A city fire service needs a small tracked firefighting robot. It goes ahead of the crew into car parks, basements and warehouses where heat or a risk of collapse keeps people out. It rides in a light fire engine, drives down a ramp, tows its own charged hose to the fire and attacks it with a remotely aimed water monitor. The operator needs to see the way ahead and behind, and the heat along the jet, through smoke. If power fails or someone presses stop, the drive must hold and the water must shut off. The service's own workshop will build and maintain the robots, so wearing parts must be replaceable with hand tools.

| Need | Target or limit |
|---|---|
| Volume | 20 a year |
| Width | 780 mm at most, for an 800 mm doorway |
| Length, nozzle level and ahead | 1,550 mm at most |
| Height, nozzle level | 950 mm at most |
| Dry mass | 125 kg at most |
| Speed on the level | 0.9 m/s or more |
| Pull | 400 N of hose on the level; a 20 degree ramp without hose |
| Kerb | 100 mm |
| Water | 500 L/min with 7 bar at the nozzle; supply up to 10 bar |
| Hose connection | 2.5 inch instantaneous, BS 336 |
| Aim | 40 degrees to each side, 15 down to 60 up, without tipping on level ground |
| Supply | 24 V; 1,150 W at full load; 2 hours at a mean of 400 W |
| Sealing | IP65 |
| Recovery | dragged out dead, with a 750 N pull |
| Build cost | 35,000 euros at most |

# The design

**1. Loads that settle the layout**

At 7 bar water leaves at √(2 × 700,000 / 1,000) = 37 m/s. 500 L/min is 8.3 kg/s, so the jet pushes back with 312 N; I use 315. I estimate 106 kg dry and reckon with 105, or 1,030 N.

The worst tipping case is backwards, with the nozzle 20 degrees down: the reaction then also lifts the front. About the rear axle line it gives 296 N × 0.742 m + 108 N × 1.0 m = 327 N m. A 400 N hose pull at the inlet, 540 mm up, adds 216 N m. The total of 543 beats the 445 N m that the weight can resist (1,030 × 0.432, with the mass midway). So a strap is to take the hose's pull to a tow eye low on the rear wall, 84 mm up. The hose then adds only 33 N m, and the margin is 445 / 360 = 1.2.

**2. How far the monitor may turn**

Sideways, the weight resists with 1,030 × 0.282 = 290 N m about the belt's middle. With 90 degrees of pan and the nozzle 20 degrees down, the jet would give 259 N m, a margin of only 1.1. I limit pan to 45 degrees each way, with hard stops at 49. At the stop the jet gives 203 N m, a margin of 1.4. For wider aim the vehicle turns. An inclination sensor shuts the water on side slopes over 8 degrees. If the centre of mass is 0.28 m up, the weight would resist with only 206 N m at 15 degrees, a margin of 1.0; at 8 it resists with 247 N m, a margin of 1.2, to be tested. Nose up on a 20 degree ramp 320 N m would resist the jet's 327, so the sensor shuts the water at 8 degrees there too (400 N m against 360 with the hose, margin 1.1), again to be tested.

**3. Tracks and footprint**

- Each belt has 54 mm drive pitch and 16 pitches between axles, so the axles stand 864 mm apart. Twenty pitches, with hull and monitor stretched to suit, would make the robot about 1,600 mm long, over the limit.
- The belts are 110 mm wide and 564 mm between centres. Rub strips on the deck rails are the widest line, 707 mm over their screw heads.
- The bow has a 30 mm chamfer. At belly height a square corner would stand level with the treads; now the treads meet a kerb first.
- The rear idler moves 16 mm out and 20 mm in on one M10 bolt, reached through a window in the outer plate. A belt can be changed from outside.

**4. Track drive**

- Towing needs 400 N plus about 100 N of rolling drag. The ramp needs 352 + 97 = 449 N.
- A pivot turn on grippy concrete (friction 0.7) needs 0.7 × 1,030 × 0.864 / 4 = 156 N m. Over 564 mm that is 276 N a track, or about 330 N with drag.
- A 500 W, 3,000 rpm motor on a 30:1 reducer gives 43 N m. At the belt's 103 mm pitch radius that is 417 N a side, and 630 N at the 65 N m peak. The reducer is rated for 80 N m. Two 750 W motors could not use their extra power within the 1,150 W limit.
- Two 180 mm motors end to end across the 398 mm hull leave 38 mm for both reducers. So the motors lie lengthwise on right-angle reducers.
- The 25 mm drive shaft has its own two 6205 bearings, so belt tension stays off the reducer. At an assumed 2 kN belt pull, 43.5 mm outside the outer bearing, it bends at 87 N m / 1,534 mm³ = 57 MPa, against a yield of about 205 MPa for stainless 304. Fatigue at its shoulders and keyway is still to be worked out.

**5. A jet that does not fight its motors**

If the nozzle sat beside the tilt gearbox, 105 mm off the pan axis, the jet would twist the pan with 33 N m. Instead the water rises through the pan swivel, goes out to the right, turns back through a 180 degree bend and enters the tilt swivel from the side. An elbow then sets the jet's line through both axes. The bend slopes at 45 degrees, which puts the tilt axis 85 mm lower than a flat loop would and shortens the tipping lever.

**6. One swivel gearbox, used twice**

- Pan and tilt share one gearbox, which halves the number of designs and fixtures and serves the cost aim.
- A 1.5 N m gear motor turns a single-start worm on a 48-tooth bronze wheel, for 25 N m and 13 degrees a second.
- With 50 N of side force at the end of the nozzle's barrel, pan needs 16 N m. Tilt needs 17 N m with its own weight. The rest is for seal friction.
- The worm's lead angle is 4.8 degrees, so it holds the aim without a brake if the mesh's friction stays above 0.08. Grease and the jet's shaking may bring it lower; if the aim creeps in a test, the gear motors need brakes.
- The hollow spindle runs in two 6810 bearings 30 mm apart. On the pan, the worse of the two, the jet's moment loads each with about 46 N m / 0.030 m = 1.5 kN, and its direct push adds 0.15 kN. Water at 10 bar on the 44 mm seal adds 1.5 kN of thrust.
- Two O-rings stand against the water, with weep holes between them, so a leak shows before it reaches the bearings.

**7. Nozzle and valve**

The baffle leaves a ring 2.5 mm wide, 238 mm², which passes 500 L/min at 7 bar if it loses no more than 6% of the ideal 534. That is to be tested; a shim under the baffle's shoulder would widen the ring. A sleeve slides 16 mm to change jet to fog. The thermal camera sits in the box above the barrel and looks along the jet; two driving cameras look ahead and behind. Smoke blinds those two: ahead the thermal camera can stand in, but behind a second one must be added. When power fails, the ball valve shuts from its own capacitors and spring brakes hold the track motors. The stop button cuts the drives' and brakes' supply, with the same result. Nose up at 8 degrees, jet, hose and weight ask (715 + 143) N × 0.103 m / 60 = 1.5 N m of each brake, a rating that the motor's order must state. The sprinklers branch off ahead of the valve, so 8 L/min runs on after a stop: missed until they get a shut-off of their own.

**8. Hull and deck frame**

- The hull is 5052 aluminium: a 4 mm folded skin and 6 mm sides. Steel of the same thickness would add about 26 kg and exceed the mass limit.
- Deck and hatches squeeze 3 mm foam to 2 mm on metal stops, so sealing does not depend on screw torque.
- The antennas stand on the low rear cross member. On the pedestal the 440 mm whip would reach 1,018 mm.
- Felt behind the front plate and two small sprinklers slow the heating.

**9. Making, at 20 a year**

- Hull, deck, track plates, pedestal: laser cut, and folded where they are not flat, with no tooling to pay off; hull and deck frame are TIG welded and powder coated.
- Rails and cross members: sawn tube. Hoops and stainless water pipes: bent tube.
- Wheels, shafts, caps, nozzle: turned from bar. Gearbox housings, clamps, head box: milled.
- Foam and felt: laser cut.
- Two circuit boards: etched and soldered to order.
- Bought: belts, motors, reducers, worm wheels, valve, coupling, battery, controllers, computer, cameras, lamps, bearings and seals.

**10. Cables and hoses**

The service hatch has nine sealed sockets. Six take leads from the deck frame and monitor, and three link the hull to the radio computer. In the lamps' socket the valve could stay open after a stop, so the valve's socket and plug have 5 poles where the others have 12, and its plug fits no other. A printed sleeve on each lead bears the number stencilled beside its socket. The front camera and both antennas plug straight into the computer. The monitor's harness is held at the pedestal and the pan motor, then hangs in a free loop to a junction can that turns with the pan. A second loop serves the tilt. Two 12 mm hoses feed the sprinklers.

**11. Assembly and service**

1. Weld and coat hull and deck frame.
2. Build each track frame and bolt it on from outside.
3. Fit drives, sprockets and belts; tension them, then clamp the idlers.
4. Fit battery, electronics tray, deck and hatches.
5. Build both swivel gearboxes on the bench.
6. Fit valve, inlet and pan gearbox to the deck frame, and bolt it down with six screws.
7. Add the water loop, tilt gearbox and nozzle; plug in; test at 10 bar.

The battery and the boards each have their own hatch, which opens with the deck frame in place. The radio computer is unscrewed from the service hatch first, since the hoop above leaves it only 22 mm of lift. Belts change with hand tools. Bearings are pressed or bonded in, and the O-rings on the swivels' spindles come out only once a bonded bearing is freed; whether a hand puller and hot-air gun free them must be tried before release.

**12. Check against the brief**

| Target | Verdict |
|---|---|
| Volume | met: no piece made for it needs a mould or die of its own |
| Width | met, 707 mm |
| Length | met, about 1,385 mm |
| Height | met, about 860 mm; 1,010 with the nozzle fully up |
| Mass | to be tested; estimate 106 kg |
| Speed | met, 100 rpm × 648 mm = 1.08 m/s |
| Hose and ramp | met on rated torque, 834 N against 500; the hose needs a floor friction of 0.39 |
| Kerb | to be tested |
| Water | ring sized for it; pipe losses from a 10 bar supply to be tested |
| Hose connection | met |
| Aim | angles met, 45 each way, 20 down, 70 up; tipping margins to be tested once the centre of mass is measured |
| Full-load power | to be tested: 1,000 W of motor output at 85% efficiency would draw 1,180 W, so the control board caps the track motors at a draw of 1,000 W together; lamps and computer take 50 W, which leaves 100 W for valve, brakes and aiming. The motors still give 850 W, and towing takes 500 N × 1.08 m/s = 540 W |
| Running time | 25.2 V × 40 Ah = 1,008 Wh, or 2.5 hours when new and 2.0 at 80% capacity, where 34 Ah would last 1.7; to be tested with an aged pack |
| IP65 | to be tested |
| Recovery | tow eye provided; the 750 N drag to be tested on the level, missed up a 20 degree ramp: 0.7 × 968 + 352 = 1,030 N |
| Cost | not costed; folded sheet, bought belts and the shared gearbox serve it |

Weak spots that stay open:

- The brakes have no hand release, so a dead robot is skidded out. They need a release that the recovery rope pulls open, but never the hose's strap on the same eye, and that closes when the rope slackens; the ramp then takes 449 N plus gear drag, to be measured.
- Eight of the nine hatch sockets are alike, and only their numbers keep the leads apart. Differently keyed plugs and sockets must replace them.
- The level nozzle reaches about 195 mm beyond the rails and can be knocked. It needs a guard, or a rule to drive with it raised; the service has to choose.
- Full jet and full hose pull together need a floor friction of 0.7, or 0.75 with the nozzle fully down, so on a wet floor the robot may slide. So the control board opens the valve only after the robot has backed off to slacken the hose, and bars driving ahead while the valve is open. I set 0.3 m to begin with, to be tested with a charged hose; the jet alone needs 0.32 on the level and (296 + 143) / (1,020 - 108) = 0.48 nose up at 8 degrees, to be tested wet.
- Heat endurance is unproven. The service has yet to name a temperature and time for a trial.

Not in the model yet:

- These hold up its delivery: brake release, a thermal camera that looks behind, the sprinklers' shut-off, differently keyed plugs and sockets, and the hose's strap, without which jet and hose can tip the robot.
- These do not, as the workshop can add them by hand: the numbered sleeves on the leads and the stencilled numbers on the service hatch.

design.py (build123d, millimetres) builds the pieces and their assembly, and ends with product, the parts list, where each made piece names the folder of its shop programs. Its other words: bodies: what moves as one, the first standing still; joins: how the copies of a body hold; joints: a tree, each at 0 in the pose drawn; stops: copies that meet at the end of a range; couples: gears, screws, belts and cables; rolls: how it runs on the floor; cables: drawn only; order: each copy with the way it comes from, and how far; show: about six seconds of the product at work; along: threaded on before the wire is fixed; yearly: how many are made in a year; spec: the ratings, loads, sizes and flows of such a product; drives: what moves each axis; tools: tool points with their payload. Part 1 of 5:

FILE: design.py
"""Tracked firefighting robot with a pan and tilt water monitor. x forward, y to the left, z up."""

import math

from build123d import *


X, Y, Z = Vector(1, 0, 0), Vector(0, 1, 0), Vector(0, 0, 1)
UP = (Align.CENTER, Align.CENTER, Align.MIN)
DOWN = (Align.CENTER, Align.CENTER, Align.MAX)
SIDES = (-1, 1)  # right, left
CLEAR = {3: 3.4, 4: 4.5, 5: 5.5, 6: 6.6, 8: 9, 10: 11, 12: 12.5}  # clearance holes
PITCH = {3: 0.5, 4: 0.7, 5: 0.8, 6: 1, 8: 1.25, 10: 1.5, 12: 1.75}
CLINCH_HOLE = {3: 4.2, 4: 5.4, 5: 6.4}
PIPE_THREAD, PIPE_PITCH = 41.91, 2.309  # G1 1/4 to ISO 228
PORT_THREAD, PORT_PITCH = 13.157, 1.337  # G1/4 to ISO 228


def grid(xs, ys):
    return [(x, y) for x in xs for y in ys]


def polar(r, angle):
    return (r * math.cos(math.radians(angle)), r * math.sin(math.radians(angle)))


def circle_of(pcd, count, start=0):
    return [polar(pcd / 2, start + 360 * k / count) for k in range(count)]


# ---- Track belt and wheels
LUG_PITCH, SPROCKET_TEETH, SPAN_LUGS = 54, 12, 16
AXLE_X, AXLE_Z = LUG_PITCH * SPAN_LUGS / 2, 118
TRACK_Y, TRACK_W = 282, 110
TREAD_H, CARCASS_T = 10, 10
TREAD_L, TREAD_SKEW = 28, 16
WHEEL_R = AXLE_Z - TREAD_H - CARCASS_T
LUG_W, LUG_H, LUG_ROOT, LUG_TIP = 28, 12, 20, 13  # drive lugs inside the belt
LUG_WAY = 34  # room for them between the drums
DRUM_W, DRUM_WEB, DRUM_RIM, DRUM_PILOT = 31, 7, 6, 60
WHEEL_BOLTS = circle_of(92, 6)
DRUM_WINDOWS, DRUM_WINDOW_D = circle_of(132, 6, 30), 36
SPROCKET_D, SPROCKET_L = 2 * WHEEL_R, LUG_WAY + 2 * DRUM_WEB
SPROCKET_WINDOWS, SPROCKET_WINDOW_D = circle_of(124, 6, 30), 28
GAP_DEPTH, GAP_ROOT, GAP_MOUTH, GAP_R = 16, 19, 28, 5.5  # tooth gaps
ROLLER_XS, ROLLER_D, ROLLER_W = (-42, 126), 100, 84
ROLLER_Z = TREAD_H + CARCASS_T + ROLLER_D / 2
AXLE_D, AXLE_COLLAR, AXLE_TAP = 15, 19, 20
AXLE_HOLE = AXLE_D + 0.4  # in the laser-cut plates
SLEEVE_L, SLEEVE_D = 20, 20
CAP_D, CAP_T, CAP_SINK = 44, 6, 17.9  # countersink for ISO 10642 M8
IDLER_DISC = 108
WHEEL_BEARING = (15, 35, 11, 21.4)  # 6202: bore, outside, width, inner ring
DRIVE_BEARING = (25, 52, 15, 33.6)  # 6205
WORM_BEARING = (15, 28, 7, 19.2)  # 6902
SWIVEL_BEARING = (50, 65, 7, 55.2)  # 6810
K5, N7 = 0.01, -0.02  # tight seats, off their nominal size, for the bearing ring that turns under its load: on a shaft, in a wheel
G6, H7 = -0.01, 0.015  # sliding seats for the ring that stands still: on an axle, in a housing
RETAINED = 0.03  # a sliding seat with room for retaining compound, for thin rings that a press would dent
FLOAT = 0.1  # end play at each shoulder of a bearing pair

# ---- Track frame
PLATE_T, FRAME_IN = 6, 112
FORK_IN = FRAME_IN - 2 * PLATE_T
PLATE_REAR, PLATE_FRONT, PLATE_LOW, PLATE_TOP, LOBE_Z = -348, 236, 90, 170, 42
CLAMP_Z, CLAMP_PITCH = 130, 24
TAKE_UP, SLACKEN, GUIDE_SLOT = 16, 20, 10.5  # the idler's travel each way; on the hull's side screw heads only guide it
CLAMP_ROWS = (-CLAMP_PITCH, 0, CLAMP_PITCH)
YOKE_X, YOKE_LEG, YOKE_BOLTS = -246, 84, (24, 48, 72)  # its back, and the bolts from there
ANCHOR_X, ANCHOR_LEG, ANCHOR_BOLTS = -203, 63, (27, 51)
CHANNEL_H, CHANNEL_R = 72, 9
SPANNER_X, SPANNER_WINDOW = ANCHOR_X - 10, (28, 52)  # in the outer plate, over the tension nuts
FORK_END_R = 27
FRAME_BOLTS = [(-220, 106), (-220, 154), (-112, 110), (-112, 150), (130, 148), (205, 110)]  # the rear pair carries the idler's fork

# ---- Hull
HULL_FRONT, HULL_REAR, HULL_HALF, BELLY_Z = 538, -425, 205, 65
KNUCKLE_Z, HULL_TOP, HULL_LEAN, HULL_LIP = 258, 300, 27, 28
BOW_LEAN, BOW_CHAMFER = 20, 30  # the chamfer keeps the bow inside the belts' carcass, so the treads meet a kerb first
TOW_EYE, TOW_HOLE, TOW_Z = (60, 120, 15), 30, 76  # takes a recovery rope, and the strap that brings the hose's pull down low
SKIN_T, SKIN_R, SIDE_T = 4, 5, 6
HULL_IN = HULL_HALF - SIDE_T
FLOOR_Z = BELLY_Z + SKIN_T
STANDOFF_L, STANDOFF_D = TRACK_Y - FRAME_IN / 2 - PLATE_T - HULL_HALF, 36
STANDOFF_SPIGOT, STANDOFF_IN, STANDOFF_TAP = 24, 15, 24  # welded into the hull's side and tapped blind
RIM_T, RIM_W, RIM_FRONT, RIM_REAR, RIM_TAP = 15, 30, 516, -396, 11.5  # its tapped holes are blind, so none leads past the gasket
SHEET_T, SHEET_R = 3, 3
GASKET_T, GASKET_GAP, STOP_D, STOP_HOLE = 3, 2, 12, 12.6  # foam, free and squeezed down to a ring round each screw
DECK_Z = HULL_TOP + RIM_T + GASKET_GAP + SHEET_T
GUARD_DROP, GUARD_GAP = 48, 2.5
CROSS_XS, CROSS_BOLT_Y = (-275, 100, 485), 188
CROSS_BOLTS = grid(CROSS_XS, (-CROSS_BOLT_Y, CROSS_BOLT_Y))
DECK_SCREWS = grid((-381, -180, -40, 230, 360), (-190, 190)) + grid((-383, 506), (-65, 65))
CRUSH_D, CRUSH_WALL, CRUSH_L = 12, 2.5, 32  # sleeves that carry these bolts through the hollow cross members
BATTERY_X, BATTERY = -88, (250, 170, 150)
HANDLE_X, HANDLE = 60, (120, 16, 36, 8)  # two bows on the battery: length, width, height, thickness
HATCH, HATCH_LAP, HATCH_R = (326, 296), 24, 14  # over the battery
HATCH_SCREWS = [p for p in grid((-151, 0, 151), (-136, 0, 136)) if any(p)]
SERVICE_X, SERVICE = 293, (346, 344)  # hatch over boards, fuses and controllers; it comes off with the deck frame in place
SERVICE_SCREWS = grid((-161, -54, 54, 161), (-160, 160)) + grid((-161, 161), (-70, 70))
BULKHEADS, BULKHEAD_HOLE = grid((160, 200), (-105, -35, 35, 105)) + [(160, 0)], 18.3  # a sealed socket for each cable
BULKHEAD_THREAD, BULKHEAD_NECK, BULKHEAD_BACK, CABLE_PLUG = 18, 8, 10, (16, 6, 20, 56)  # the plug's thread, its depth, diameter and length
COMPUTER_X, COMPUTER, COMPUTER_FEET = 385, (130, 120, 95), grid((-45, 45), (-69, 69))
COMPUTER_SOCKETS, COMPUTER_SOCKET_Z = (-50, -30, -10, 10, 30, 50), 45
REAR_PORTS = {"camera": (-130, 205, 20.3), "vent": (-55, 225, 12.3), "socket": (45, 205, 24.3), "isolator": (130, 205, 32.3)}  # y, z, hole
STOP_BUTTON_AT, STOP_BUTTON_HOLE = (-340, -155), 22.3  # on the deck, clear of the hose
DRAIN_X, DRAIN_D, DRAIN_BOSS, DRAIN_L = -340, 12, 38, 10
CRADLE_H, CRADLE_WING, CRADLE_END, CRADLE_L = 70, 28, 28, 240
CRADLE_FLARE = polar(25, 60)  # the end tabs lean out and lead the battery in
CRADLE_HALF, CRADLE_STOP = BATTERY[1] / 2 + 0.5 + SHEET_T, BATTERY[0] / 2 + 0.5 + SHEET_T
PAD, PAD_GAP = (36, 150, 6), 4  # foam under the strap, free and squeezed
STRAP_W, STRAP_Y, STRAP_RISE = 40, CRADLE_HALF + 17, SHEET_T + BATTERY[2] + PAD_GAP - CRADLE_H
LINER = (380, 150, 6)
BRACKET, BRACKET_T, BRACKET_L, BRACKET_Z = 50, 6, 40, 174
TRAY_X, TRAY, TRAY_FEET, BUFFER = 300, (350, 344), grid((-150, 150), (-160, 160)), 20
TRAY_Z = BRACKET_Z + BRACKET_T + BUFFER + SHEET_T
CONTROLLERS, CONTROLLER_FEET = [(-68, -100), (-68, 100)], grid((-62, 62), (-25, 25))  # on the tray
CONTACTOR_AT, CONTACTOR_FEET = (-50, 0), [(-34, 0), (34, 0)]
FUSES, FUSE_FEET = [(-135, 0), (-107, 0)], [(0, -42), (0, 42)]  # main and charge fuse
BOARDS, BOARD, BOARD_HOLES, BOARD_RISE = [(75, -72), (75, 72)], (140, 110, 1.6), grid((-64, 0, 64), (-49, 49)), 10
CONTROL_PLUGS = {"link": (-22, 47), "can": (-61, 26), "pan motor": (-61, 0), "computer": (-61, -26), "monitor": (-22, -46), "pan encoder": (61, 26), "valve": (61, 0), "pressure": (61, -26)}
POWER_PLUGS = {"link": (-22, -46), "supply": (-61, 22), "drive supply": (-61, -2), "coil": (-61, -26), "stop": (-25, 46), "computer": (25, 46), "lamps": (61, 26), "left brake": (61, 0), "right brake": (61, -26)}

# ---- Track drive: z runs outward from the hull's side
DRIVE_BOLTS = circle_of(86, 4, 45)
DRIVE_SPIGOT, DRIVE_SPIGOT_L, DRIVE_FLANGE, DRIVE_FLANGE_T, DRIVE_NOSE = 62, 10, 104, 10, 68
HUB_AT = TRACK_Y - SPROCKET_L / 2 - HULL_HALF
DRIVE_L = HUB_AT - 3
DRIVE_BEARING_ZS = (-7, 26)
DRIVE_RING, DRIVE_GROOVE = (66, 2.5), (64.4, 71.2, 1.9)  # O-ring against the hull, and its groove
SEAL = (30, 52, 7)
TAIL_D, TAIL_START, TAIL_END = 20, -11, -61
HUB_KEY, HUB_KEY_Z = (8, 7, 40, 4), HUB_AT + SPROCKET_L / 2  # DIN 6885: width, height, length, depth in the shaft
TAIL_KEY, TAIL_KEY_Z = (6, 6, 32, 3.5), -38
REDUCER_W, REDUCER_L, REDUCER_MID, REDUCER_NECK, DRIVE_RATIO = 92, 104, 60, 122, 30
SERVO_W, SERVO_L, SERVO_BRAKE, SERVO_ENCODER, SERVO_SHAFT, SERVO_BOLTS = 80, 118, 38, 24, 19, circle_of(90, 4, 45)

# ---- Deck frame
TUBE, TUBE_WALL, TUBE_R = 30, 2, 2
RAIL_Y, RAIL_REAR, RAIL_FRONT = 331, -295, 640
RAIL_Z = DECK_Z + TUBE / 2
HOOP_XS, HOOP_D, HOOP_WALL, HOOP_R, HOOP_Z, HOOP_FOOT = (-234, 366, 622), 25, 3, 85, 455, 333
STRIP_XS, STRIP_Z, STRIP, STRIP_PILOT = [-219 + 115 * k for k in range(8)], 329, (900, 14, 4), 3.3
TAB, TAB_HOLE_AT = (36, 30, 4), 21
ANTENNA_YS, SPRINKLER_Y = (-268, -110), 190
LAMP, LAMP_SCREW_X, LAMP_Z, LAMP_WIRE, LAMP_BOOT = (84, 36, 14), 32, 413, 12, 10
PANEL_Y, PANEL_KNEE, PANEL_TOP, PANEL_LOW, PANEL_LEG = RAIL_Y - TUBE / 2, 440, (268, 458), 364, 22
PANEL_L = HOOP_XS[2] - HOOP_XS[1] - HOOP_D
FACE_X, FACE_HALF, FACE_LOW, FACE_SWEEP, FACE_LAMP, FACE_FLANGE = HOOP_XS[2] + SHEET_T / 2, 105, 376, 12, 102, 25
FACE_TOP, FACE_END_TOP = HOOP_Z - HOOP_D / 2, 420
CAMERA_AT, CAMERA_HOLE = (-74, 398), 20.3
PEDESTAL_REAR, PEDESTAL_FRONT, PEDESTAL_HALF, PEDESTAL_Z = 310, 640, 115, 578
WINDOW_X, WINDOW_TOP = (388, 577), 526
PAN_PLAY, OVERRIDE_HOLE = 1, 20  # the monitor shifts along x to suit the feed pipe; a key reaches the valve's stem

# ---- Swivel gearbox, for pan and tilt alike: z runs with the water from the inlet face
BORE = 34  # waterway
SWIVEL_D, SWIVEL_H, SWIVEL_FLOOR, CHAMBER_D, NOSE_D, CLIP_ROOM = 100, 56, 14, 78, 44, 62
SPIGOT_D, SPIGOT_L, FLANGE_D, FLANGE_T, FLANGE_PCD = 50, 2, 76, 8, 64
SPIGOT_SEAT, INLET_SPIGOT = SPIGOT_D + 0.05, SPIGOT_D - 0.1
FLANGE_BOLTS, INLET_TAPS, INLET_TAP_DEPTH = circle_of(FLANGE_PCD, 4, 45), circle_of(FLANGE_PCD, 8), 11
FACE_RING, FACE_GROOVE = (38, 2.5), (36.4, 43.2, 1.9)  # O-ring of each flange, and its groove
SWIVEL_BEARING_ZS, WORM_Z, WORM_Y = (20, 50), 37, 45
LID_T, LID_BOLTS = 6, [polar(44.5, a) for a in (30, 150, 210, 330)]  # the last two carry the stop bushes
OUTLET_Z = SWIVEL_H + LID_T + 1 + FLANGE_T
NECK_D = 54  # the spindle's shoulder in the cap
NOSE_RING, NOSE_RING_Z, DIRT_RING, DIRT_RING_Z = (39, 3), 3, (50, 2), 60
GUARD_D, GUARD_RING, GUARD_RING_Z = 48, (45, 2), 11.8  # a second seal keeps seepage from the bearings
WEEP_D, WEEP_Z, WEEP_ANGLES = 3, 8.5, (247.5, 292.5)  # drain the gap between the two seals
STOP_BUSH, STOP_PIN, STOP_PIN_DEPTH, STOP_PIN_ANGLES = (12, 8), (5, 20), 9, (90, 115)  # end stops; the pin's hole for pan, and for tilt
BARREL, BARREL_R, BARREL_BOLTS = 38, 5, circle_of(43, 4, 45)
MODULE, WHEEL_TEETH, WHEEL_W, WHEEL_D, BACKLASH = 1.5, 48, 14, 76.5, 0.15
WHEEL_PD = MODULE * WHEEL_TEETH
WORM_PD, WORM_LEAD, WORM_L = 2 * WORM_Y - WHEEL_PD, math.pi * MODULE, 32
WORM_GAP = WORM_LEAD / 2 + BACKLASH - 2.5 * MODULE * math.tan(math.radians(20))
WORM_SOCKET_D, COVER_TAP = 8.02, 6
WORM_BEARING_AT, WORM_END, WORM_TAIL, WORM_TAIL_D, WORM_COLLAR = 45, 74, 80, 10, 18
WORM_SEAL, WORM_SHIM = (15, 26, 7), (20, 28, 0.5)  # the shim is chosen to leave the worm its end play
WHEEL_KEY = (6, 6, 18, 3.5)
ENCODER_RING, ENCODER_Z, READER_Z, READER_GAP = (60, 75, 4), 45, 47, 0.3
READER, READER_FLAT, READER_D, READER_SCREWS, READER_TAP = (14, 30, 5), 47, 10, [(0, -11), (0, 11)], 7.5  # its flange lies on a flat, and two screws clock it
READER_RING, READER_RING_Z = (7, 1.5), -2.5
READER_ENTRY, READER_ENTRY_ANGLE, READER_ENTRY_R = 1.3, 20, 0.3  # the housing's lead-in for that O-ring, to ISO 3601-2: length, slope, radius of its edges
GRUB_AT, GRUB_ANGLE = 69, 22.5
MOUNT_D, MOUNT_L, MOUNT_STEP, COVER_L, COVER_SCREW_Z = 55, 28, 7, 145, 10.5
COVER_RING, COVER_RING_Z = (48, 1.5), 14.5  # O-ring: the cover's screws lie on its wet side, the key hole on its dry side
COVER_WALL, COVER_BORE = 2.5, 51  # the tube is bored at both ends
AIM_D, AIM_GEAR, AIM_CAN, AIM_ENC, AIM_BOSS, AIM_BOLTS = 36, 39.5, 57, 14, 22, circle_of(28, 4)
END_CAP_T, PLUG_T, PLUG_IN, PLUG_GLAND_Y = 12, 5, 6, 14
BAND_W, BAND_T, BAND_CABLE, BAND_PLACES = 12, 0.6, 6, ((32, 90), (50, 135))  # a band holds a cable to each motor cover: how far along, and at what angle
KNOB_D, KNOB_T, KNOB_STEM, KNOB_REACH, KNOB_GRUB = 42, 14, 18, 176, 73

# ---- Monitor
PAN_X, PAN_POSE, TILT_POSE = 482, 7.5, 30
PAN_RANGE, TILT_RANGE = (-45, 45), (-20, 70)  # from straight ahead and level; the stops lie 4 degrees beyond
HARNESS_AT = (PAN_X - 52, 58)  # its gland in the pedestal
PIPE_D, PIPE_WALL, PIPE_R = 40, 2, 60
LOOP_Z, LOOP_SLOPE = 827, 45
TILT_X = 2 * PIPE_R * math.cos(math.radians(LOOP_SLOPE))  # ahead of the pan axis
TILT_Z = LOOP_Z - 2 * PIPE_R * math.sin(math.radians(LOOP_SLOPE))
ELBOW_D, ELBOW_H, ELBOW_MID, ELBOW_NOSE, ELBOW_NOSE_W, PORT_D = 78, 63, 34, 52, 56, 32
SOCKET_L, SOCKET_RELIEF, MALE_L, PIPE_RELIEF, WASHER = 23, 5, 20.5, 4, (32, 41, 3)  # G1 1/4 joints on a rubber washer
TILT_INLET_Y = -ELBOW_MID - OUTLET_Z
STAY_T, STAY_R, STAY_Z, STAY_H = 4, 4, 715, 62
FLANGE_HUB, FLANGE_L = 47, 16
LOOP_Y = TILT_INLET_Y - STAY_T - FLANGE_L - 2  # where the return bend begins to turn
RISER_FOOT, RISER_END = PEDESTAL_Z + OUTLET_Z + FLANGE_T, -80
COLLAR_D, COLLAR_L, COLLAR_BAND, COLLAR_FLATS = 58, 30, 18, 54
CLAMP_W, CLAMP_L, CLAMP_H, CLAMP_CAP_H, CLAMP_BOLTS = 66, 40, 30, 26, grid((-26, 26), (-10, 10))
CAN_D, CAN_L, CAN_BORE, CAN_Y, CAN_GLANDS = 60, 80, 44, -68, circle_of(24, 3, 30)
CAN_FLANGE, CAN_FOOT_L, CAN_RING_Z, CAN_SCREW_Z, CAN_BOLTS = 4, 16, 12, 7.5, circle_of(33, 2, 45)  # the can slides off its foot
CLIP_X, CLIP_Z, CLIP_DROP, CLIP_R = -8, 690.5, 11.5, 5.3  # holds the tilt motor's cable to the stay
TERMINALS, TERMINAL_SCREWS = (12, 42, 16), [(0, -16.5), (0, 16.5)]  # round block in the can, screws 33 apart to DIN 43729
INLET_Z = PEDESTAL_Z - SKIN_T - ELBOW_MID
VALVE_REAR, VALVE_L, VALVE_D, BALL_D = PEDESTAL_REAR + SKIN_T, PAN_X - ELBOW_NOSE - PEDESTAL_REAR - SKIN_T, 58, 48
UNION_AT, UNION_THREAD, UNION_FLANGE, UNION_NECK, UNION_NUT = 31, 56, (53, 4), 49, (64, 21, 39)  # at both ends of the valve, so it and the manifold tighten at any angle
MANIFOLD_D, MANIFOLD_L, MANIFOLD_FLAT, MANIFOLD_PORT = 60, 72, 27, 38
COUPLING_D, COUPLING_L = 71, 88  # 2.5 inch instantaneous male end to BS 336
STRAINER_D, STRAINER_Z, STRAINER_SLOT, STRAINER_SLOTS = 54, 60, 2, 24  # in the coupling's mouth; passes nothing that the nozzle would not

# ---- Nozzle: z runs with the jet from the tilt axis
NECK_CLAMP_Z, BARREL_START, BARREL_END, BARREL_D, NECK_END = 112, 134, 236, 50, 150
NECK_PITCH, SPIDER_D, SPIDER_T, SPIDER_BORE = 1.5, 38, 6, 8.2
SPIDER_ARMS, SPIDER_WINDOW, SPIDER_SWEEP = 3, 8, 60
BAFFLE_D, BAFFLE_Z, STEM_D = 42, 239.4, 12  # leaves a ring 2.5 wide, 238 mm2: 500 L/min at 7 bar
PATTERN_START, PATTERN_END, PATTERN_D, PATTERN_RIM, PATTERN_RIM_L, STROKE = 152, 268, 68, 77, 10, 16
SLIDE_RING, SLIDE_RING_Z = (45, 3), 204
KEEPER_Z, KEEPER_ANGLE, KEEPER_ROOT = 229.5, 90, 43  # a screw in the sleeve runs in a groove of the barrel
FOG_TEETH, FOG_D, FOG_H, FOG_SLOT = 24, (60, 71), 5, 4  # break the cone and fill it with spray
NOZZLE_FLATS, NOZZLE_FLATS_L, BAFFLE_PINS, BAFFLE_PIN = 46, 12, [(-12, 0), (12, 0)], (4, 5)  # for spanner and pin spanner
ROD_R, ROD_ANGLE, ROD_D = 58, 15, 10
LUG_Z, LUG, LUG_SEAT, LUG_SCREW_Y = 242, (33, 22, 14), 32, 6.5
LUG_GROOVE, LUG_TAP, ROD_HOLE = LUG[2] + 0.4, 8, ROD_D + 0.6
HEAD_START, HEAD_END, HEAD_W, HEAD_LOW, HEAD_FLOOR, HEAD_TOP = 86, 224, 74, 36, 41, 78
HEAD_WALL, HEAD_END_WALL, HEAD_LID_T, HEAD_LID_SCREWS = 4, 10, 2, grid((-24, 24), (89.5, 220.5))
HEAD_GASKET_T, HEAD_GASKET_GAP, HEAD_LAND = 1.5, 1, 6  # foam, free and squeezed; the lid is screwed down on two lands outside it
HEAD_VENT_SIDE, BONDED_SEAL = 22, (3.6, 7.5, 1)  # the box breathes through a membrane, and each floor screw has a seal
WIPER = (10, 16, 3, 4.5)  # rod, case, width, width over the lip
ROD_UP, ROD_SIDE = polar(ROD_R, -ROD_ANGLE)
ACTUATOR, ACTUATOR_SCREWS = (24, 88), (160, 200)
THERMAL_SIDE, THERMAL, THERMAL_SCREWS, PANE = 18, (24, 46), (178, 194), (22, 2)
PANE_SEAT, PANE_APERTURE = PANE[0] + 0.1, PANE[0] - 4


# ======================================================================== Sketches that several pieces share
def at(origin, z=Z, x=None):
    """A frame at origin with the given z and x directions."""
    return Plane(origin=Vector(origin), x_dir=x, z_dir=z).location


def eased(profile):
    """The corners (r, z) of a half section given as (diameter, z) or (diameter, z, chamfer)."""
    corners, points = [Vector(p[0] / 2, p[1]) for p in profile], []
    for k, (p, here) in enumerate(zip(profile, corners)):
        ends = (corners[k - 1], corners[(k + 1) % len(corners)])
        points += [here + (end - here).normalized() * p[2] for end in ends] if len(p) > 2 else [here]
    return [(p.X, p.Y) for p in points]


def half_section(profile):
    with BuildSketch(Plane.XZ, mode=Mode.PRIVATE) as section:
        Polygon(*eased(profile), align=None)
    return section.sketch


def outline(corners):
    """A face through corners (x, y) or (x, y, radius)."""
    area = sum(a[0] * b[1] - b[0] * a[1] for a, b in zip(corners, corners[1:] + corners[:1]))
    with BuildSketch(mode=Mode.PRIVATE) as face:
        Polygon(*[c[:2] for c in corners][:: 1 if area > 0 else -1], align=None)
        for c in corners:
            if len(c) > 2:
                fillet(face.vertices().sort_by_distance((*c[:2], 0))[0], c[2])
    return face.sketch


def bent(line, t, r):
    """The section of a sheet that lies to the left of line, with inside bend radius r."""
    points = [Vector(p) for p in line]
    lefts = [Z.cross(b - a).normalized() for a, b in zip(points, points[1:])]
    near, far = [], []
    for k, p in enumerate(points):
        a, b = lefts[max(k - 1, 0)], lefts[min(k, len(lefts) - 1)]
        q, turn = p + (a + b) * (t / (1 + a.dot(b))), a.cross(b).Z
        radii = [(), ()] if abs(turn) < 1e-9 else [(r + t,), (r,)] if turn > 0 else [(r,), (r + t,)]
        near.append((p.X, p.Y, *radii[0]))
        far.append((q.X, q.Y, *radii[1]))
    return outline(near + far[::-1])


def ring(inside, outside):
    with BuildSketch(mode=Mode.PRIVATE) as face:
        Circle(outside / 2)
        Circle(inside / 2, mode=Mode.SUBTRACT)
    return face.sketch


def keyseat(key):
    """The pocket of a DIN 6885 form A key, long along y."""
    with BuildSketch(mode=Mode.PRIVATE) as face:
        SlotOverall(key[2], key[0], rotation=90)
    return face.sketch


def keyed_bore(d, key):
    with BuildSketch(mode=Mode.PRIVATE) as face:
        Circle(d / 2)
        Rectangle(key_top(d, key), key[0], align=(Align.MIN, Align.CENTER))
    return face.sketch


def key_top(d, key):
    return d / 2 - key[3] + key[1] + 0.3


def radial(r, angle, z):
    """A frame on a cylinder of radius r whose z points outward."""
    return at((*polar(r, angle), z), Vector(polar(1, angle)), Z)


def tubing(d, wall, r=0):
    """A round tube's section or, with a corner radius, a square one's."""
    if not r:
        return ring(d - 2 * wall, d)
    with BuildSketch(mode=Mode.PRIVATE) as face:
        RectangleRounded(d, d, r)
        Rectangle(d - 2 * wall, d - 2 * wall, mode=Mode.SUBTRACT)
    return face.sketch


# ======================================================================== Hull
HULL_LINE = [(HULL_REAR + HULL_LEAN, HULL_TOP), (HULL_REAR, KNUCKLE_Z), (HULL_REAR, BELLY_Z), (HULL_FRONT - BOW_CHAMFER, BELLY_Z),
             (HULL_FRONT, BELLY_Z + BOW_CHAMFER), (HULL_FRONT, KNUCKLE_Z), (HULL_FRONT - BOW_LEAN, HULL_TOP)]


def make_hull_side():
    with BuildPart() as side:
        with BuildSketch():
            add(outline([(*p, SKIN_R + SKIN_T) for p in HULL_LINE]))
            with Locations((AXLE_X, AXLE_Z)):
                Circle(DRIVE_SPIGOT / 2 + 0.15, mode=Mode.SUBTRACT)
                with Locations(*DRIVE_BOLTS):
                    Circle(CLEAR[8] / 2, mode=Mode.SUBTRACT)
            with Locations(*FRAME_BOLTS):
                Circle(STANDOFF_SPIGOT / 2 + 0.2, mode=Mode.SUBTRACT)
        extrude(amount=SIDE_T)
    return side.part


def make_hull_skin():
    """Front plate, belly and rear wall, folded from one sheet."""
    line = [(HULL_LINE[0][0] + HULL_LIP, HULL_TOP), *HULL_LINE, (HULL_LINE[-1][0] - HULL_LIP, HULL_TOP)]
    with BuildPart() as skin:
        extrude(Plane.XZ * bent(line, SKIN_T, SKIN_R), HULL_IN, both=True)
        for y, z, d in REAR_PORTS.values():
            with Locations(at((HULL_REAR, y, z), -X)):
                Hole(d / 2, SKIN_T)
        with Locations((DRAIN_X, 0, FLOOR_Z)):
            Hole(DRAIN_BOSS / 2, SKIN_T)
    return skin.part


def make_tow_eye():
    """Its root lies on x = 0."""
    reach, wide, t = TOW_EYE
    with BuildPart() as eye:
        extrude(outline([(0, -wide / 2), (reach, -TOW_HOLE, TOW_HOLE), (reach, TOW_HOLE, TOW_HOLE), (0, wide / 2)]), t)
        with Locations((reach / 2, 0)):
            Hole(TOW_HOLE / 2)
    return eye.part


def rim_face():
    with BuildSketch(mode=Mode.PRIVATE) as face:
        with Locations(((RIM_FRONT + RIM_REAR) / 2, 0)):
            RectangleRounded(RIM_FRONT - RIM_REAR, 2 * HULL_HALF, 2)
        for start, end in ((RIM_REAR + RIM_W, CROSS_XS[1] - RIM_W / 2), (CROSS_XS[1] + RIM_W / 2, RIM_FRONT - RIM_W + 4)):
            with Locations(((start + end) / 2, 0)):
                RectangleRounded(end - start, 2 * (HULL_HALF - RIM_W), 12, mode=Mode.SUBTRACT)
    return face.sketch


def make_hull_rim():
    with BuildPart() as rim:
        extrude(rim_face(), RIM_T)
        for places, d in ((DECK_SCREWS, 5), (CROSS_BOLTS, 6)):
            with Locations((0, 0, RIM_T)), Locations(*places):
                Hole(d / 2, RIM_TAP)
    return rim.part


def make_deck_gasket():
    with BuildPart() as gasket:
        extrude(rim_face(), GASKET_T)
        with Locations(*DECK_SCREWS, *CROSS_BOLTS):
            Hole(STOP_HOLE / 2)
    return gasket.part


def make_deck():
    """The deck, with the red side guards folded down from it. Its top is z = 0."""
    half, length = HULL_HALF + GUARD_GAP + SHEET_T, RIM_FRONT - RIM_REAR
    line = [(half, -GUARD_DROP), (half, 0), (-half, 0), (-half, -GUARD_DROP)]
    with BuildPart() as deck:
        extrude(Plane.YZ.offset(RIM_REAR) * bent(line, SHEET_T, SHEET_R), length, X)
        fillet(deck.edges().filter_by(Axis.Y).group_by(Axis.Z)[0], 10)
        for x, size, screws in ((BATTERY_X, HATCH, HATCH_SCREWS), (SERVICE_X, SERVICE, SERVICE_SCREWS)):
            extrude(Pos(x, 0) * hatch_face(size, HATCH_LAP), -SHEET_T, mode=Mode.SUBTRACT)
            with Locations((x, 0)), Locations(*screws):
                Hole(CLINCH_HOLE[5] / 2, SHEET_T)
        for places, d in ((DECK_SCREWS, CLEAR[5]), (CROSS_BOLTS, CLEAR[6]), ([STOP_BUTTON_AT], STOP_BUTTON_HOLE)):
            with Locations(*places):
                Hole(d / 2, SHEET_T)
    return deck.part


def hatch_face(size, lap=0):
    """A hatch's outline or, less its lap, the opening under it."""
    with BuildSketch(mode=Mode.PRIVATE) as face:
        RectangleRounded(size[0] - 2 * lap, size[1] - 2 * lap, 10 if lap else HATCH_R)
    return face.sketch


def make_hatch():
    with BuildPart() as hatch:
        extrude(hatch_face(HATCH), SHEET_T)
        with Locations(*HATCH_SCREWS):
            Hole(CLEAR[5] / 2)
    return hatch.part


def make_service_hatch():
    """Carries the cables' sockets and the radio computer."""
    with BuildPart() as hatch:
        extrude(hatch_face(SERVICE), SHEET_T)
        with Locations(*SERVICE_SCREWS):
            Hole(CLEAR[5] / 2)
        with Locations((-SERVICE_X, 0)), Locations(*BULKHEADS):
            Hole(BULKHEAD_HOLE / 2)
        with Locations((COMPUTER_X - SERVICE_X, 0)), Locations(*COMPUTER_FEET):
            Hole(CLINCH_HOLE[5] / 2)
    return hatch.part


def frame_gasket(size, screws):
    with BuildPart() as gasket:
        extrude(hatch_face(size), GASKET_T)
        extrude(hatch_face(size, HATCH_LAP), GASKET_T, mode=Mode.SUBTRACT)
        with Locations(*screws):
            Hole(STOP_HOLE / 2)
    return gasket.part


def make_hatch_gasket():
    return frame_gasket(HATCH, HATCH_SCREWS)


def make_service_gasket():
    return frame_gasket(SERVICE, SERVICE_SCREWS)


def make_gasket_stop():
    with BuildPart() as stop:
        extrude(ring(CLEAR[6], STOP_D), GASKET_GAP)
    return stop.part


DRAIN_BOSS_PROFILE = [(DRAIN_D, 0), (DRAIN_BOSS - 0.4, 0, 0.5), (DRAIN_BOSS - 0.4, SKIN_T), (DRAIN_BOSS + 10, SKIN_T), (DRAIN_BOSS + 10, DRAIN_L, 4), (DRAIN_D, DRAIN_L, 0.5)]


def make_drain_boss():
    """z runs down from the hull's floor, with which it is flush."""
    return turned(DRAIN_BOSS_PROFILE)


def make_battery_cradle():
    wing, end = CRADLE_HALF + CRADLE_WING, CRADLE_STOP
    across = [(-wing, CRADLE_H - SHEET_T), (-CRADLE_HALF, CRADLE_H - SHEET_T), (-CRADLE_HALF, 0), (CRADLE_HALF, 0), (CRADLE_HALF, CRADLE_H - SHEET_T), (wing, CRADLE_H - SHEET_T)]
    tab = [(end, 0), (end, CRADLE_END), (end + CRADLE_FLARE[0], CRADLE_END + CRADLE_FLARE[1])]
    with BuildPart() as cradle:
        extrude(Plane.YZ * bent(across, SHEET_T, SHEET_R), CRADLE_L / 2, both=True)
        extrude(Plane.XZ * bent([(-x, z) for x, z in tab[::-1]] + tab, SHEET_T, SHEET_R), CRADLE_HALF - 20, both=True)
        with Locations((0, -STRAP_Y, CRADLE_H), (0, STRAP_Y, CRADLE_H)):
            Hole(CLINCH_HOLE[5] / 2, SHEET_T)
    return cradle.part


def make_battery_strap():
    half, wing = CRADLE_HALF - SHEET_T + 1, CRADLE_HALF + CRADLE_WING
    line = [(-wing, 0), (-half, 0), (-half, STRAP_RISE), (half, STRAP_RISE), (half, 0), (wing, 0)]
    with BuildPart() as strap:
        extrude(Plane.YZ * bent(line, SHEET_T, SHEET_R), STRAP_W / 2, both=True)
        with Locations((0, -STRAP_Y), (0, STRAP_Y)):
            Hole(CLEAR[5] / 2, SHEET_T)
    return strap.part


def make_battery_pad():
    with BuildPart() as pad:
        with BuildSketch():
            RectangleRounded(*PAD[:2], 4)
        extrude(amount=PAD[2])
    return pad.part


def make_heat_liner():
    with BuildPart() as liner:
        with BuildSketch():
            RectangleRounded(*LINER[:2], 8)
        extrude(amount=LINER[2])
    return liner.part


BRACKET_HOLE = HULL_IN - TRAY_FEET[-1][1]


def make_tray_bracket():
    """An angle along x; its flat leg points to +y."""
    with BuildPart() as bracket:
        with BuildSketch(Plane.YZ):
            Rectangle(BRACKET, BRACKET_T, align=Align.MIN)
            Rectangle(BRACKET_T, BRACKET, align=Align.MIN)
        extrude(amount=BRACKET_L / 2, both=True)
        with Locations((0, BRACKET_HOLE)):
            Hole(6 / 2)
    return bracket.part


def spread(centres, offsets):
    return [(x + u, y + v) for x, y in centres for u, v in offsets]


TRAY_NUTS = spread(CONTROLLERS, CONTROLLER_FEET) + spread([CONTACTOR_AT], CONTACTOR_FEET) + spread(FUSES, FUSE_FEET)
TRAY_POSTS = spread(BOARDS, BOARD_HOLES)


def make_electronics_tray():
    with BuildPart() as tray:
        with BuildSketch():
            RectangleRounded(*TRAY, 8)
        extrude(amount=SHEET_T)
        for places, d in ((TRAY_FEET, CLEAR[6]), (TRAY_NUTS, CLINCH_HOLE[4]), (TRAY_POSTS, CLINCH_HOLE[3])):
            with Locations(*places):
                Hole(d / 2)
    return tray.part


def make_board():
    with BuildPart() as board:
        with BuildSketch():
            Rectangle(*BOARD[:2])
        extrude(amount=BOARD[2])
        with Locations(*BOARD_HOLES):
            Hole(3.2 / 2)
    return board.part


def make_control_board():
    return make_board()


def make_power_board():
    return make_board()


# ======================================================================== Track frame
YOKE_OUTER = grid(YOKE_BOLTS, CLAMP_ROWS)
YOKE_INNER = grid(YOKE_BOLTS[::2], CLAMP_ROWS[::2])
ANCHOR_OUTER = grid(ANCHOR_BOLTS, CLAMP_ROWS)
ANCHOR_INNER = grid(ANCHOR_BOLTS, CLAMP_ROWS[::2])


def track_plate(anchor_bolts, rows, slot):
    corners = [(PLATE_REAR, PLATE_LOW, 8)]
    for x in ROLLER_XS:  # a lobe under each road wheel's axle
        corners += [(x - 58, PLATE_LOW, 15), (x - 20, LOBE_Z, 24), (x + 20, LOBE_Z, 24), (x + 58, PLATE_LOW, 15)]
    corners += [(PLATE_FRONT, PLATE_LOW, 12), (PLATE_FRONT, CLAMP_Z - 2, 20), (ROLLER_XS[1] + 18, PLATE_TOP, 90), (PLATE_REAR, PLATE_TOP, 8)]
    with BuildPart() as plate:
        with BuildSketch():
            add(outline(corners))
            with Locations(*[(YOKE_X - YOKE_BOLTS[1] + (SLACKEN - TAKE_UP) / 2, CLAMP_Z + z) for z in rows]):
                SlotCenterToCenter(YOKE_BOLTS[2] - YOKE_BOLTS[0] + TAKE_UP + SLACKEN, slot, mode=Mode.SUBTRACT)
        extrude(amount=PLATE_T)
        with Locations(*[(x, ROLLER_Z) for x in ROLLER_XS]):
            Hole(AXLE_HOLE / 2)
        with Locations(*[(ANCHOR_X + x, CLAMP_Z + z) for x, z in anchor_bolts]):
            Hole(CLEAR[6] / 2)
    return plate.part


def make_inner_track_plate():
    with BuildPart() as plate:
        add(track_plate(ANCHOR_INNER, CLAMP_ROWS[::2], GUIDE_SLOT))
        with Locations(*FRAME_BOLTS):
            Hole(CLEAR[10] / 2)
    return plate.part


def make_outer_track_plate():
    with BuildPart() as plate:
        add(track_plate(ANCHOR_OUTER, CLAMP_ROWS, CLEAR[6]))
        with BuildSketch(), Locations((SPANNER_X, CLAMP_Z)):
            RectangleRounded(*SPANNER_WINDOW, 5)
        extrude(amount=PLATE_T, mode=Mode.SUBTRACT)
    return plate.part


def make_fork_plate():
    front, low, top, tip = YOKE_X - YOKE_BOLTS[0] + 12, CLAMP_Z - CHANNEL_H / 2, CLAMP_Z + CHANNEL_H / 2, -AXLE_X - FORK_END_R
    corners = [(front, low, 5), (front, top, 5), (PLATE_REAR, top, 60), (tip, AXLE_Z + FORK_END_R - 4, 22), (tip, low, 22)]
    with BuildPart() as fork:
        extrude(outline(corners), PLATE_T)
        with Locations((-AXLE_X, AXLE_Z)):
            Hole(AXLE_HOLE / 2)
        with Locations(*[(YOKE_X - x, CLAMP_Z + z) for x, z in YOKE_OUTER]):
            Hole(CLEAR[6] / 2)
    return fork.part


def channel(width, leg, outer, inner, back):
    """A channel with its back on x = 0, its legs toward +x, tapped holes in both and one for the tension bolt in its back."""
    line = [(leg, width / 2), (0, width / 2), (0, -width / 2), (leg, -width / 2)]
    with BuildPart() as piece:
        extrude(Plane.XZ * bent(line, PLATE_T, CHANNEL_R), CHANNEL_H / 2, both=True)
        with Locations(*[(x, y, width / 2) for x, y in outer], *[(x, y, -width / 2) for x, y in inner]):
            Hole(6 / 2, PLATE_T)
        with Locations(at((0, 0, 0), X)):
            Hole(back / 2, PLATE_T)
    return piece.part


def make_tension_yoke():
    return channel(FORK_IN, YOKE_LEG, YOKE_OUTER, YOKE_INNER, 10)


def make_tension_anchor():
    return channel(FRAME_IN, ANCHOR_LEG, ANCHOR_OUTER, ANCHOR_INNER, CLEAR[10])


def turned(profile):
    """A piece that is nothing but its profile, turned about z."""
    with BuildPart() as piece:
        revolve(half_section(profile), Axis.Z)
    return piece.part


def bush(inside, outside, length, edge=0.5):
    return [(inside, 0, edge), (outside, 0, edge), (outside, length, edge), (inside, length, edge)]


def both_ends(half):
    """A profile that is the same on both sides of z = 0, from its upper half (outside first)."""
    return half + [(p[0], -p[1], *p[2:]) for p in half[::-1]]


STANDOFF_PROFILE = [(0, -STANDOFF_IN), (STANDOFF_SPIGOT, -STANDOFF_IN, 1), (STANDOFF_SPIGOT, 0), (STANDOFF_D, 0), (STANDOFF_D, STANDOFF_L, 0.5), (10, STANDOFF_L, 0.5),
                    (10, STANDOFF_L - STANDOFF_TAP), (0, STANDOFF_L - STANDOFF_TAP)]
AXLE_SLEEVE_PROFILE = bush(AXLE_D + 0.2, SLEEVE_D, SLEEVE_L, 0.3)
AXLE_CAP_PROFILE = [(CLEAR[8], 0), (CAP_D, 0, 0.5), (CAP_D, CAP_T, 2.5), (CAP_SINK, CAP_T), (CLEAR[8], CAP_T - (CAP_SINK - CLEAR[8]) / 2)]


def make_frame_standoff():
    return turned(STANDOFF_PROFILE)


def make_axle_sleeve():
    return turned(AXLE_SLEEVE_PROFILE)


def make_axle_cap():
    return turned(AXLE_CAP_PROFILE)


def bearing_face(span):
    """How far the bearings' outer faces lie from the middle, between plates so far apart."""
    return span / 2 - SLEEVE_L


def axle_profile(span):
    collar, end = bearing_face(span) - WHEEL_BEARING[2], span / 2 + PLATE_T - 0.5
    return both_ends([(AXLE_COLLAR, collar, 0.3), (AXLE_D + G6, collar), (AXLE_D + G6, end, 0.8), (8, end, 0.5), (8, end - AXLE_TAP), (0, end - AXLE_TAP)])


def make_roller_axle():
    return turned(axle_profile(FRAME_IN))


def make_idler_axle():
    return turned(axle_profile(FORK_IN))


def bearing_pocket(span):
    face, d, w = bearing_face(span), WHEEL_BEARING[1], WHEEL_BEARING[2]
    return [(d + N7, face, 0.5), (d + N7, face - w - FLOAT), (d - 7, face - w - FLOAT)]


ROLLER_PROFILE = both_ends([(ROLLER_D - 2 * LUG_H - 6, LUG_WAY / 2), (ROLLER_D, LUG_WAY / 2, 1.5), (ROLLER_D, ROLLER_W / 2, 2), (ROLLER_D - 20, ROLLER_W / 2),
                            (ROLLER_D - 28, bearing_face(FRAME_IN)), *bearing_pocket(FRAME_IN)])
IDLER_HUB_PROFILE = both_ends([(IDLER_DISC, LUG_WAY / 2, 1), (DRUM_PILOT - 0.1, LUG_WAY / 2), (DRUM_PILOT - 0.1, bearing_face(FORK_IN), 1), *bearing_pocket(FORK_IN)])
DRUM_PROFILE = [(DRUM_PILOT, 0, 0.8), (2 * WHEEL_R, 0, 1.5), (2 * WHEEL_R, DRUM_W, 1.5), (2 * (WHEEL_R - DRUM_RIM), DRUM_W, 0.5),
                (2 * (WHEEL_R - DRUM_RIM), DRUM_WEB, 2), (DRUM_PILOT, DRUM_WEB, 0.5)]
SPROCKET_PROFILE = both_ends([(SPROCKET_D, LUG_WAY / 2, 1), (DRUM_PILOT - 0.1, LUG_WAY / 2), (DRUM_PILOT - 0.1, SPROCKET_L / 2, 1), (DRIVE_BEARING[0], SPROCKET_L / 2, 0.5)])


def make_road_wheel():
    return turned(ROLLER_PROFILE)


def make_idler_hub():
    with BuildPart() as hub:
        revolve(half_section(IDLER_HUB_PROFILE), Axis.Z)
        with Locations(*WHEEL_BOLTS):
            Hole(CLEAR[8] / 2)
    return hub.part


def make_wheel_drum():
    with BuildPart() as drum:
        revolve(half_section(DRUM_PROFILE), Axis.Z)
        with Locations(*WHEEL_BOLTS):
            Hole(CLEAR[8] / 2)
        with Locations(*DRUM_WINDOWS):
            Hole(DRUM_WINDOW_D / 2)
    return drum.part


def tooth_gap():
    root, flare = SPROCKET_D / 2 - GAP_DEPTH, GAP_MOUTH - GAP_ROOT / 2
    return outline([(root, -GAP_ROOT / 2, GAP_R), (root + 2 * GAP_DEPTH, -flare), (root + 2 * GAP_DEPTH, flare), (root, GAP_ROOT / 2, GAP_R)])


def make_sprocket():
    gap, bore = tooth_gap(), keyed_bore(DRIVE_BEARING[0], HUB_KEY)
    with BuildPart() as sprocket:
        revolve(half_section(SPROCKET_PROFILE), Axis.Z)
        with BuildSketch():
            add(bore)
            with PolarLocations(0, SPROCKET_TEETH):
                add(gap)
        extrude(amount=SPROCKET_L, both=True, mode=Mode.SUBTRACT)
        with Locations(*WHEEL_BOLTS):
            Hole(CLEAR[8] / 2)
        with Locations(*SPROCKET_WINDOWS):
            Hole(SPROCKET_WINDOW_D / 2)
    return sprocket.part


# ======================================================================== Track drive
SHAFT_END, SHAFT_COLLAR = HUB_AT + SPROCKET_L - 0.5, DRIVE_BEARING_ZS[1] + DRIVE_BEARING[2]
DRIVE_CLIP = (23.9, 1.2, 1.3, 3, 4.4)  # DIN 471 25: groove, thickness, groove's width, ring's width, lug
SWIVEL_CLIP = (47, 2, 2.15, 5.1, 6.9)  # DIN 471 50


def clip_groove(d, clip, face):
    return [(d, face - clip[2]), (clip[0], face - clip[2]), (clip[0], face), (d, face)]


DRIVE_JOURNAL, DRIVE_SEAT = DRIVE_BEARING[0] + K5, DRIVE_BEARING[1] + H7
DRIVE_LAND = (DRIVE_BEARING_ZS[0] + DRIVE_BEARING[2] + FLOAT, DRIVE_BEARING_ZS[1] - FLOAT)  # between the outer rings
DRIVE_SHAFT_PROFILE = [(0, TAIL_END), (TAIL_D - 0.02, TAIL_END, 1), (TAIL_D - 0.02, TAIL_START), (DRIVE_JOURNAL, TAIL_START, 0.8),
                       *clip_groove(DRIVE_JOURNAL, DRIVE_CLIP, DRIVE_BEARING_ZS[0]), (DRIVE_JOURNAL, SHAFT_COLLAR), (SEAL[0], SHAFT_COLLAR, 0.3),
                       (SEAL[0], HUB_AT, 1), (DRIVE_BEARING[0] - 0.02, HUB_AT), (DRIVE_BEARING[0] - 0.02, SHAFT_END, 1), (8, SHAFT_END, 0.5),
                       (8, SHAFT_END - AXLE_TAP), (0, SHAFT_END - AXLE_TAP)]
DRIVE_HOUSING_PROFILE = [(DRIVE_SEAT, -DRIVE_SPIGOT_L, 0.8), (DRIVE_SPIGOT - 0.05, -DRIVE_SPIGOT_L, 0.8), (DRIVE_SPIGOT - 0.05, 0), (DRIVE_FLANGE, 0, 0.5),
                         (DRIVE_FLANGE, DRIVE_FLANGE_T, 1), (DRIVE_NOSE, DRIVE_FLANGE_T), (DRIVE_NOSE, DRIVE_L, 1.5), (DRIVE_SEAT, DRIVE_L, 0.5),
                         (DRIVE_SEAT, DRIVE_LAND[1]), (45, DRIVE_LAND[1]), (45, DRIVE_LAND[0]), (DRIVE_SEAT, DRIVE_LAND[0])]
SHAFT_KEYS = [(HUB_KEY, DRIVE_BEARING[0], HUB_KEY_Z), (TAIL_KEY, TAIL_D, TAIL_KEY_Z)]

def make_drive_shaft():
    with BuildPart() as shaft:
        revolve(half_section(DRIVE_SHAFT_PROFILE), Axis.Z)
        for key, d, z in SHAFT_KEYS:
            extrude(Plane((d / 2 - key[3], 0, z), Y, X) * keyseat(key), key[1], mode=Mode.SUBTRACT)
    return shaft.part


def make_drive_housing():
    with BuildPart() as housing:
        revolve(half_section(DRIVE_HOUSING_PROFILE), Axis.Z)
        extrude(ring(*DRIVE_GROOVE[:2]), DRIVE_GROOVE[2], mode=Mode.SUBTRACT)
        with Locations(*DRIVE_BOLTS):
            Hole(CLEAR[8] / 2)
    return housing.part


# ======================================================================== Deck frame
HOOP_HOLE, CRUSH_HOLE = HOOP_D + 0.3, CRUSH_D + 0.3


def make_right_rail():
    with BuildPart() as rail:
        extrude(Plane.YZ.offset(RAIL_REAR) * tubing(TUBE, TUBE_WALL, TUBE_R), RAIL_FRONT - RAIL_REAR, X)
        with Locations(*[(x, 0, TUBE / 2) for x in HOOP_XS]):
            Hole(HOOP_HOLE / 2, 2 * TUBE_WALL)
        with Locations(*[at((x, -TUBE / 2, STRIP_Z - RAIL_Z), -Y) for x in STRIP_XS]):
            Hole(STRIP_PILOT / 2, 2 * TUBE_WALL)
    return rail.part


def make_left_rail():
    with BuildPart() as rail:
        add(make_right_rail())
        mirror(about=Plane.XZ, mode=Mode.REPLACE)
    return rail.part


def make_cross_member():
    with BuildPart() as member:
        extrude(Plane.XZ * tubing(TUBE, TUBE_WALL, TUBE_R), PANEL_Y, both=True)
        with Locations((0, -CROSS_BOLT_Y), (0, CROSS_BOLT_Y)):
            Hole(CRUSH_HOLE / 2)
    return member.part


def make_crush_sleeve():
    with BuildPart() as sleeve:
        extrude(tubing(CRUSH_D, CRUSH_WALL), CRUSH_L)
    return sleeve.part


def make_hoop():
    section = Plane((0, -RAIL_Y, HOOP_FOOT)) * tubing(HOOP_D, HOOP_WALL)
    with BuildPart() as hoop:
        with BuildLine(Plane.YZ) as path:
            FilletPolyline((-RAIL_Y, HOOP_FOOT), (-RAIL_Y, HOOP_Z), (RAIL_Y, HOOP_Z), (RAIL_Y, HOOP_FOOT), radius=HOOP_R)
        sweep(section, path.line)
    return hoop.part


STRIP_X = (STRIP_XS[0] + STRIP_XS[-1]) / 2


def make_rub_strip():
    with BuildPart() as strip:
        with BuildSketch():
            RectangleRounded(*STRIP[:2], 4)
        extrude(amount=STRIP[2])
        with Locations(*[(x - STRIP_X, 0) for x in STRIP_XS]):
            Hole(CLEAR[4] / 2)
    return strip.part


def make_mounting_tab():
    with BuildPart() as tab:
        extrude(outline([(0, -TAB[1] / 2), (TAB[0], -TAB[1] / 2, 12), (TAB[0], TAB[1] / 2, 12), (0, TAB[1] / 2)]), TAB[2])
        with Locations((TAB_HOLE_AT, 0)):
            Hole(CLEAR[12] / 2)
    return tab.part


LAMP_HOLES = [(-LAMP_SCREW_X, CLEAR[4]), (0, LAMP_WIRE), (LAMP_SCREW_X, CLEAR[4])]


def make_side_lamp_panel():
    """Its outer face is y = 0 and looks to +y."""
    foot, line = RAIL_Z - 8, [(0, RAIL_Z - 8), (0, PANEL_KNEE), (PANEL_TOP[0] - PANEL_Y, PANEL_TOP[1])]
    gap = PANEL_L / 2 - PANEL_LEG
    with BuildPart() as panel:
        extrude(Plane.YZ * bent(line, SHEET_T, SHEET_R), PANEL_L / 2, both=True)
        extrude(Plane.XZ * outline([(-gap, foot), (gap, foot), (gap, PANEL_LOW, 6), (-gap, PANEL_LOW, 6)]), SHEET_T, both=True, mode=Mode.SUBTRACT)
        for x, d in LAMP_HOLES:
            with Locations(at((x, 0, LAMP_Z), Y)):
                Hole(d / 2, SHEET_T)
    return panel.part


def wing(s, along=0, z=0):
    """A frame on the outer face of the front panel's swept wing: x along it outward, z out of it."""
    normal, run = Vector(polar(1, s * FACE_SWEEP)), Vector(polar(1, s * (90 + FACE_SWEEP)))
    return at(Vector(FACE_X, s * FACE_HALF, z) + run * along, normal, run)


FRONT_LAMPS = [at((FACE_X, 0, LAMP_Z), X, Y), *[wing(s, FACE_LAMP, LAMP_Z) for s in SIDES]]


def make_front_lamp_panel():
    y = PANEL_Y - SHEET_T
    x = FACE_X - (y - FACE_HALF) * math.tan(math.radians(FACE_SWEEP))
    line = [(x - FACE_FLANGE, -y), (x, -y), (FACE_X, -FACE_HALF), (FACE_X, FACE_HALF), (x, y), (x - FACE_FLANGE, y)]
    shoulder = [(150, FACE_TOP), (190, FACE_END_TOP), (260, FACE_END_TOP), (260, FACE_TOP)]  # clears the hoop's bend
    with BuildPart() as panel:
        extrude(Plane.XY.offset(FACE_LOW) * bent(line, SHEET_T, SHEET_R), FACE_TOP - FACE_LOW, Z)
        for s in SIDES:
            extrude(wing(s) * outline([(u, s * z) for u, z in shoulder]), 2 * FACE_FLANGE, both=True, mode=Mode.SUBTRACT)
        for u, d in LAMP_HOLES:
            with Locations(*[lamp * Pos(u, 0) for lamp in FRONT_LAMPS]):
                Hole(d / 2, SHEET_T)
        with Locations(at((FACE_X, *CAMERA_AT), X)):
            Hole(CAMERA_HOLE / 2, SHEET_T)
    return panel.part
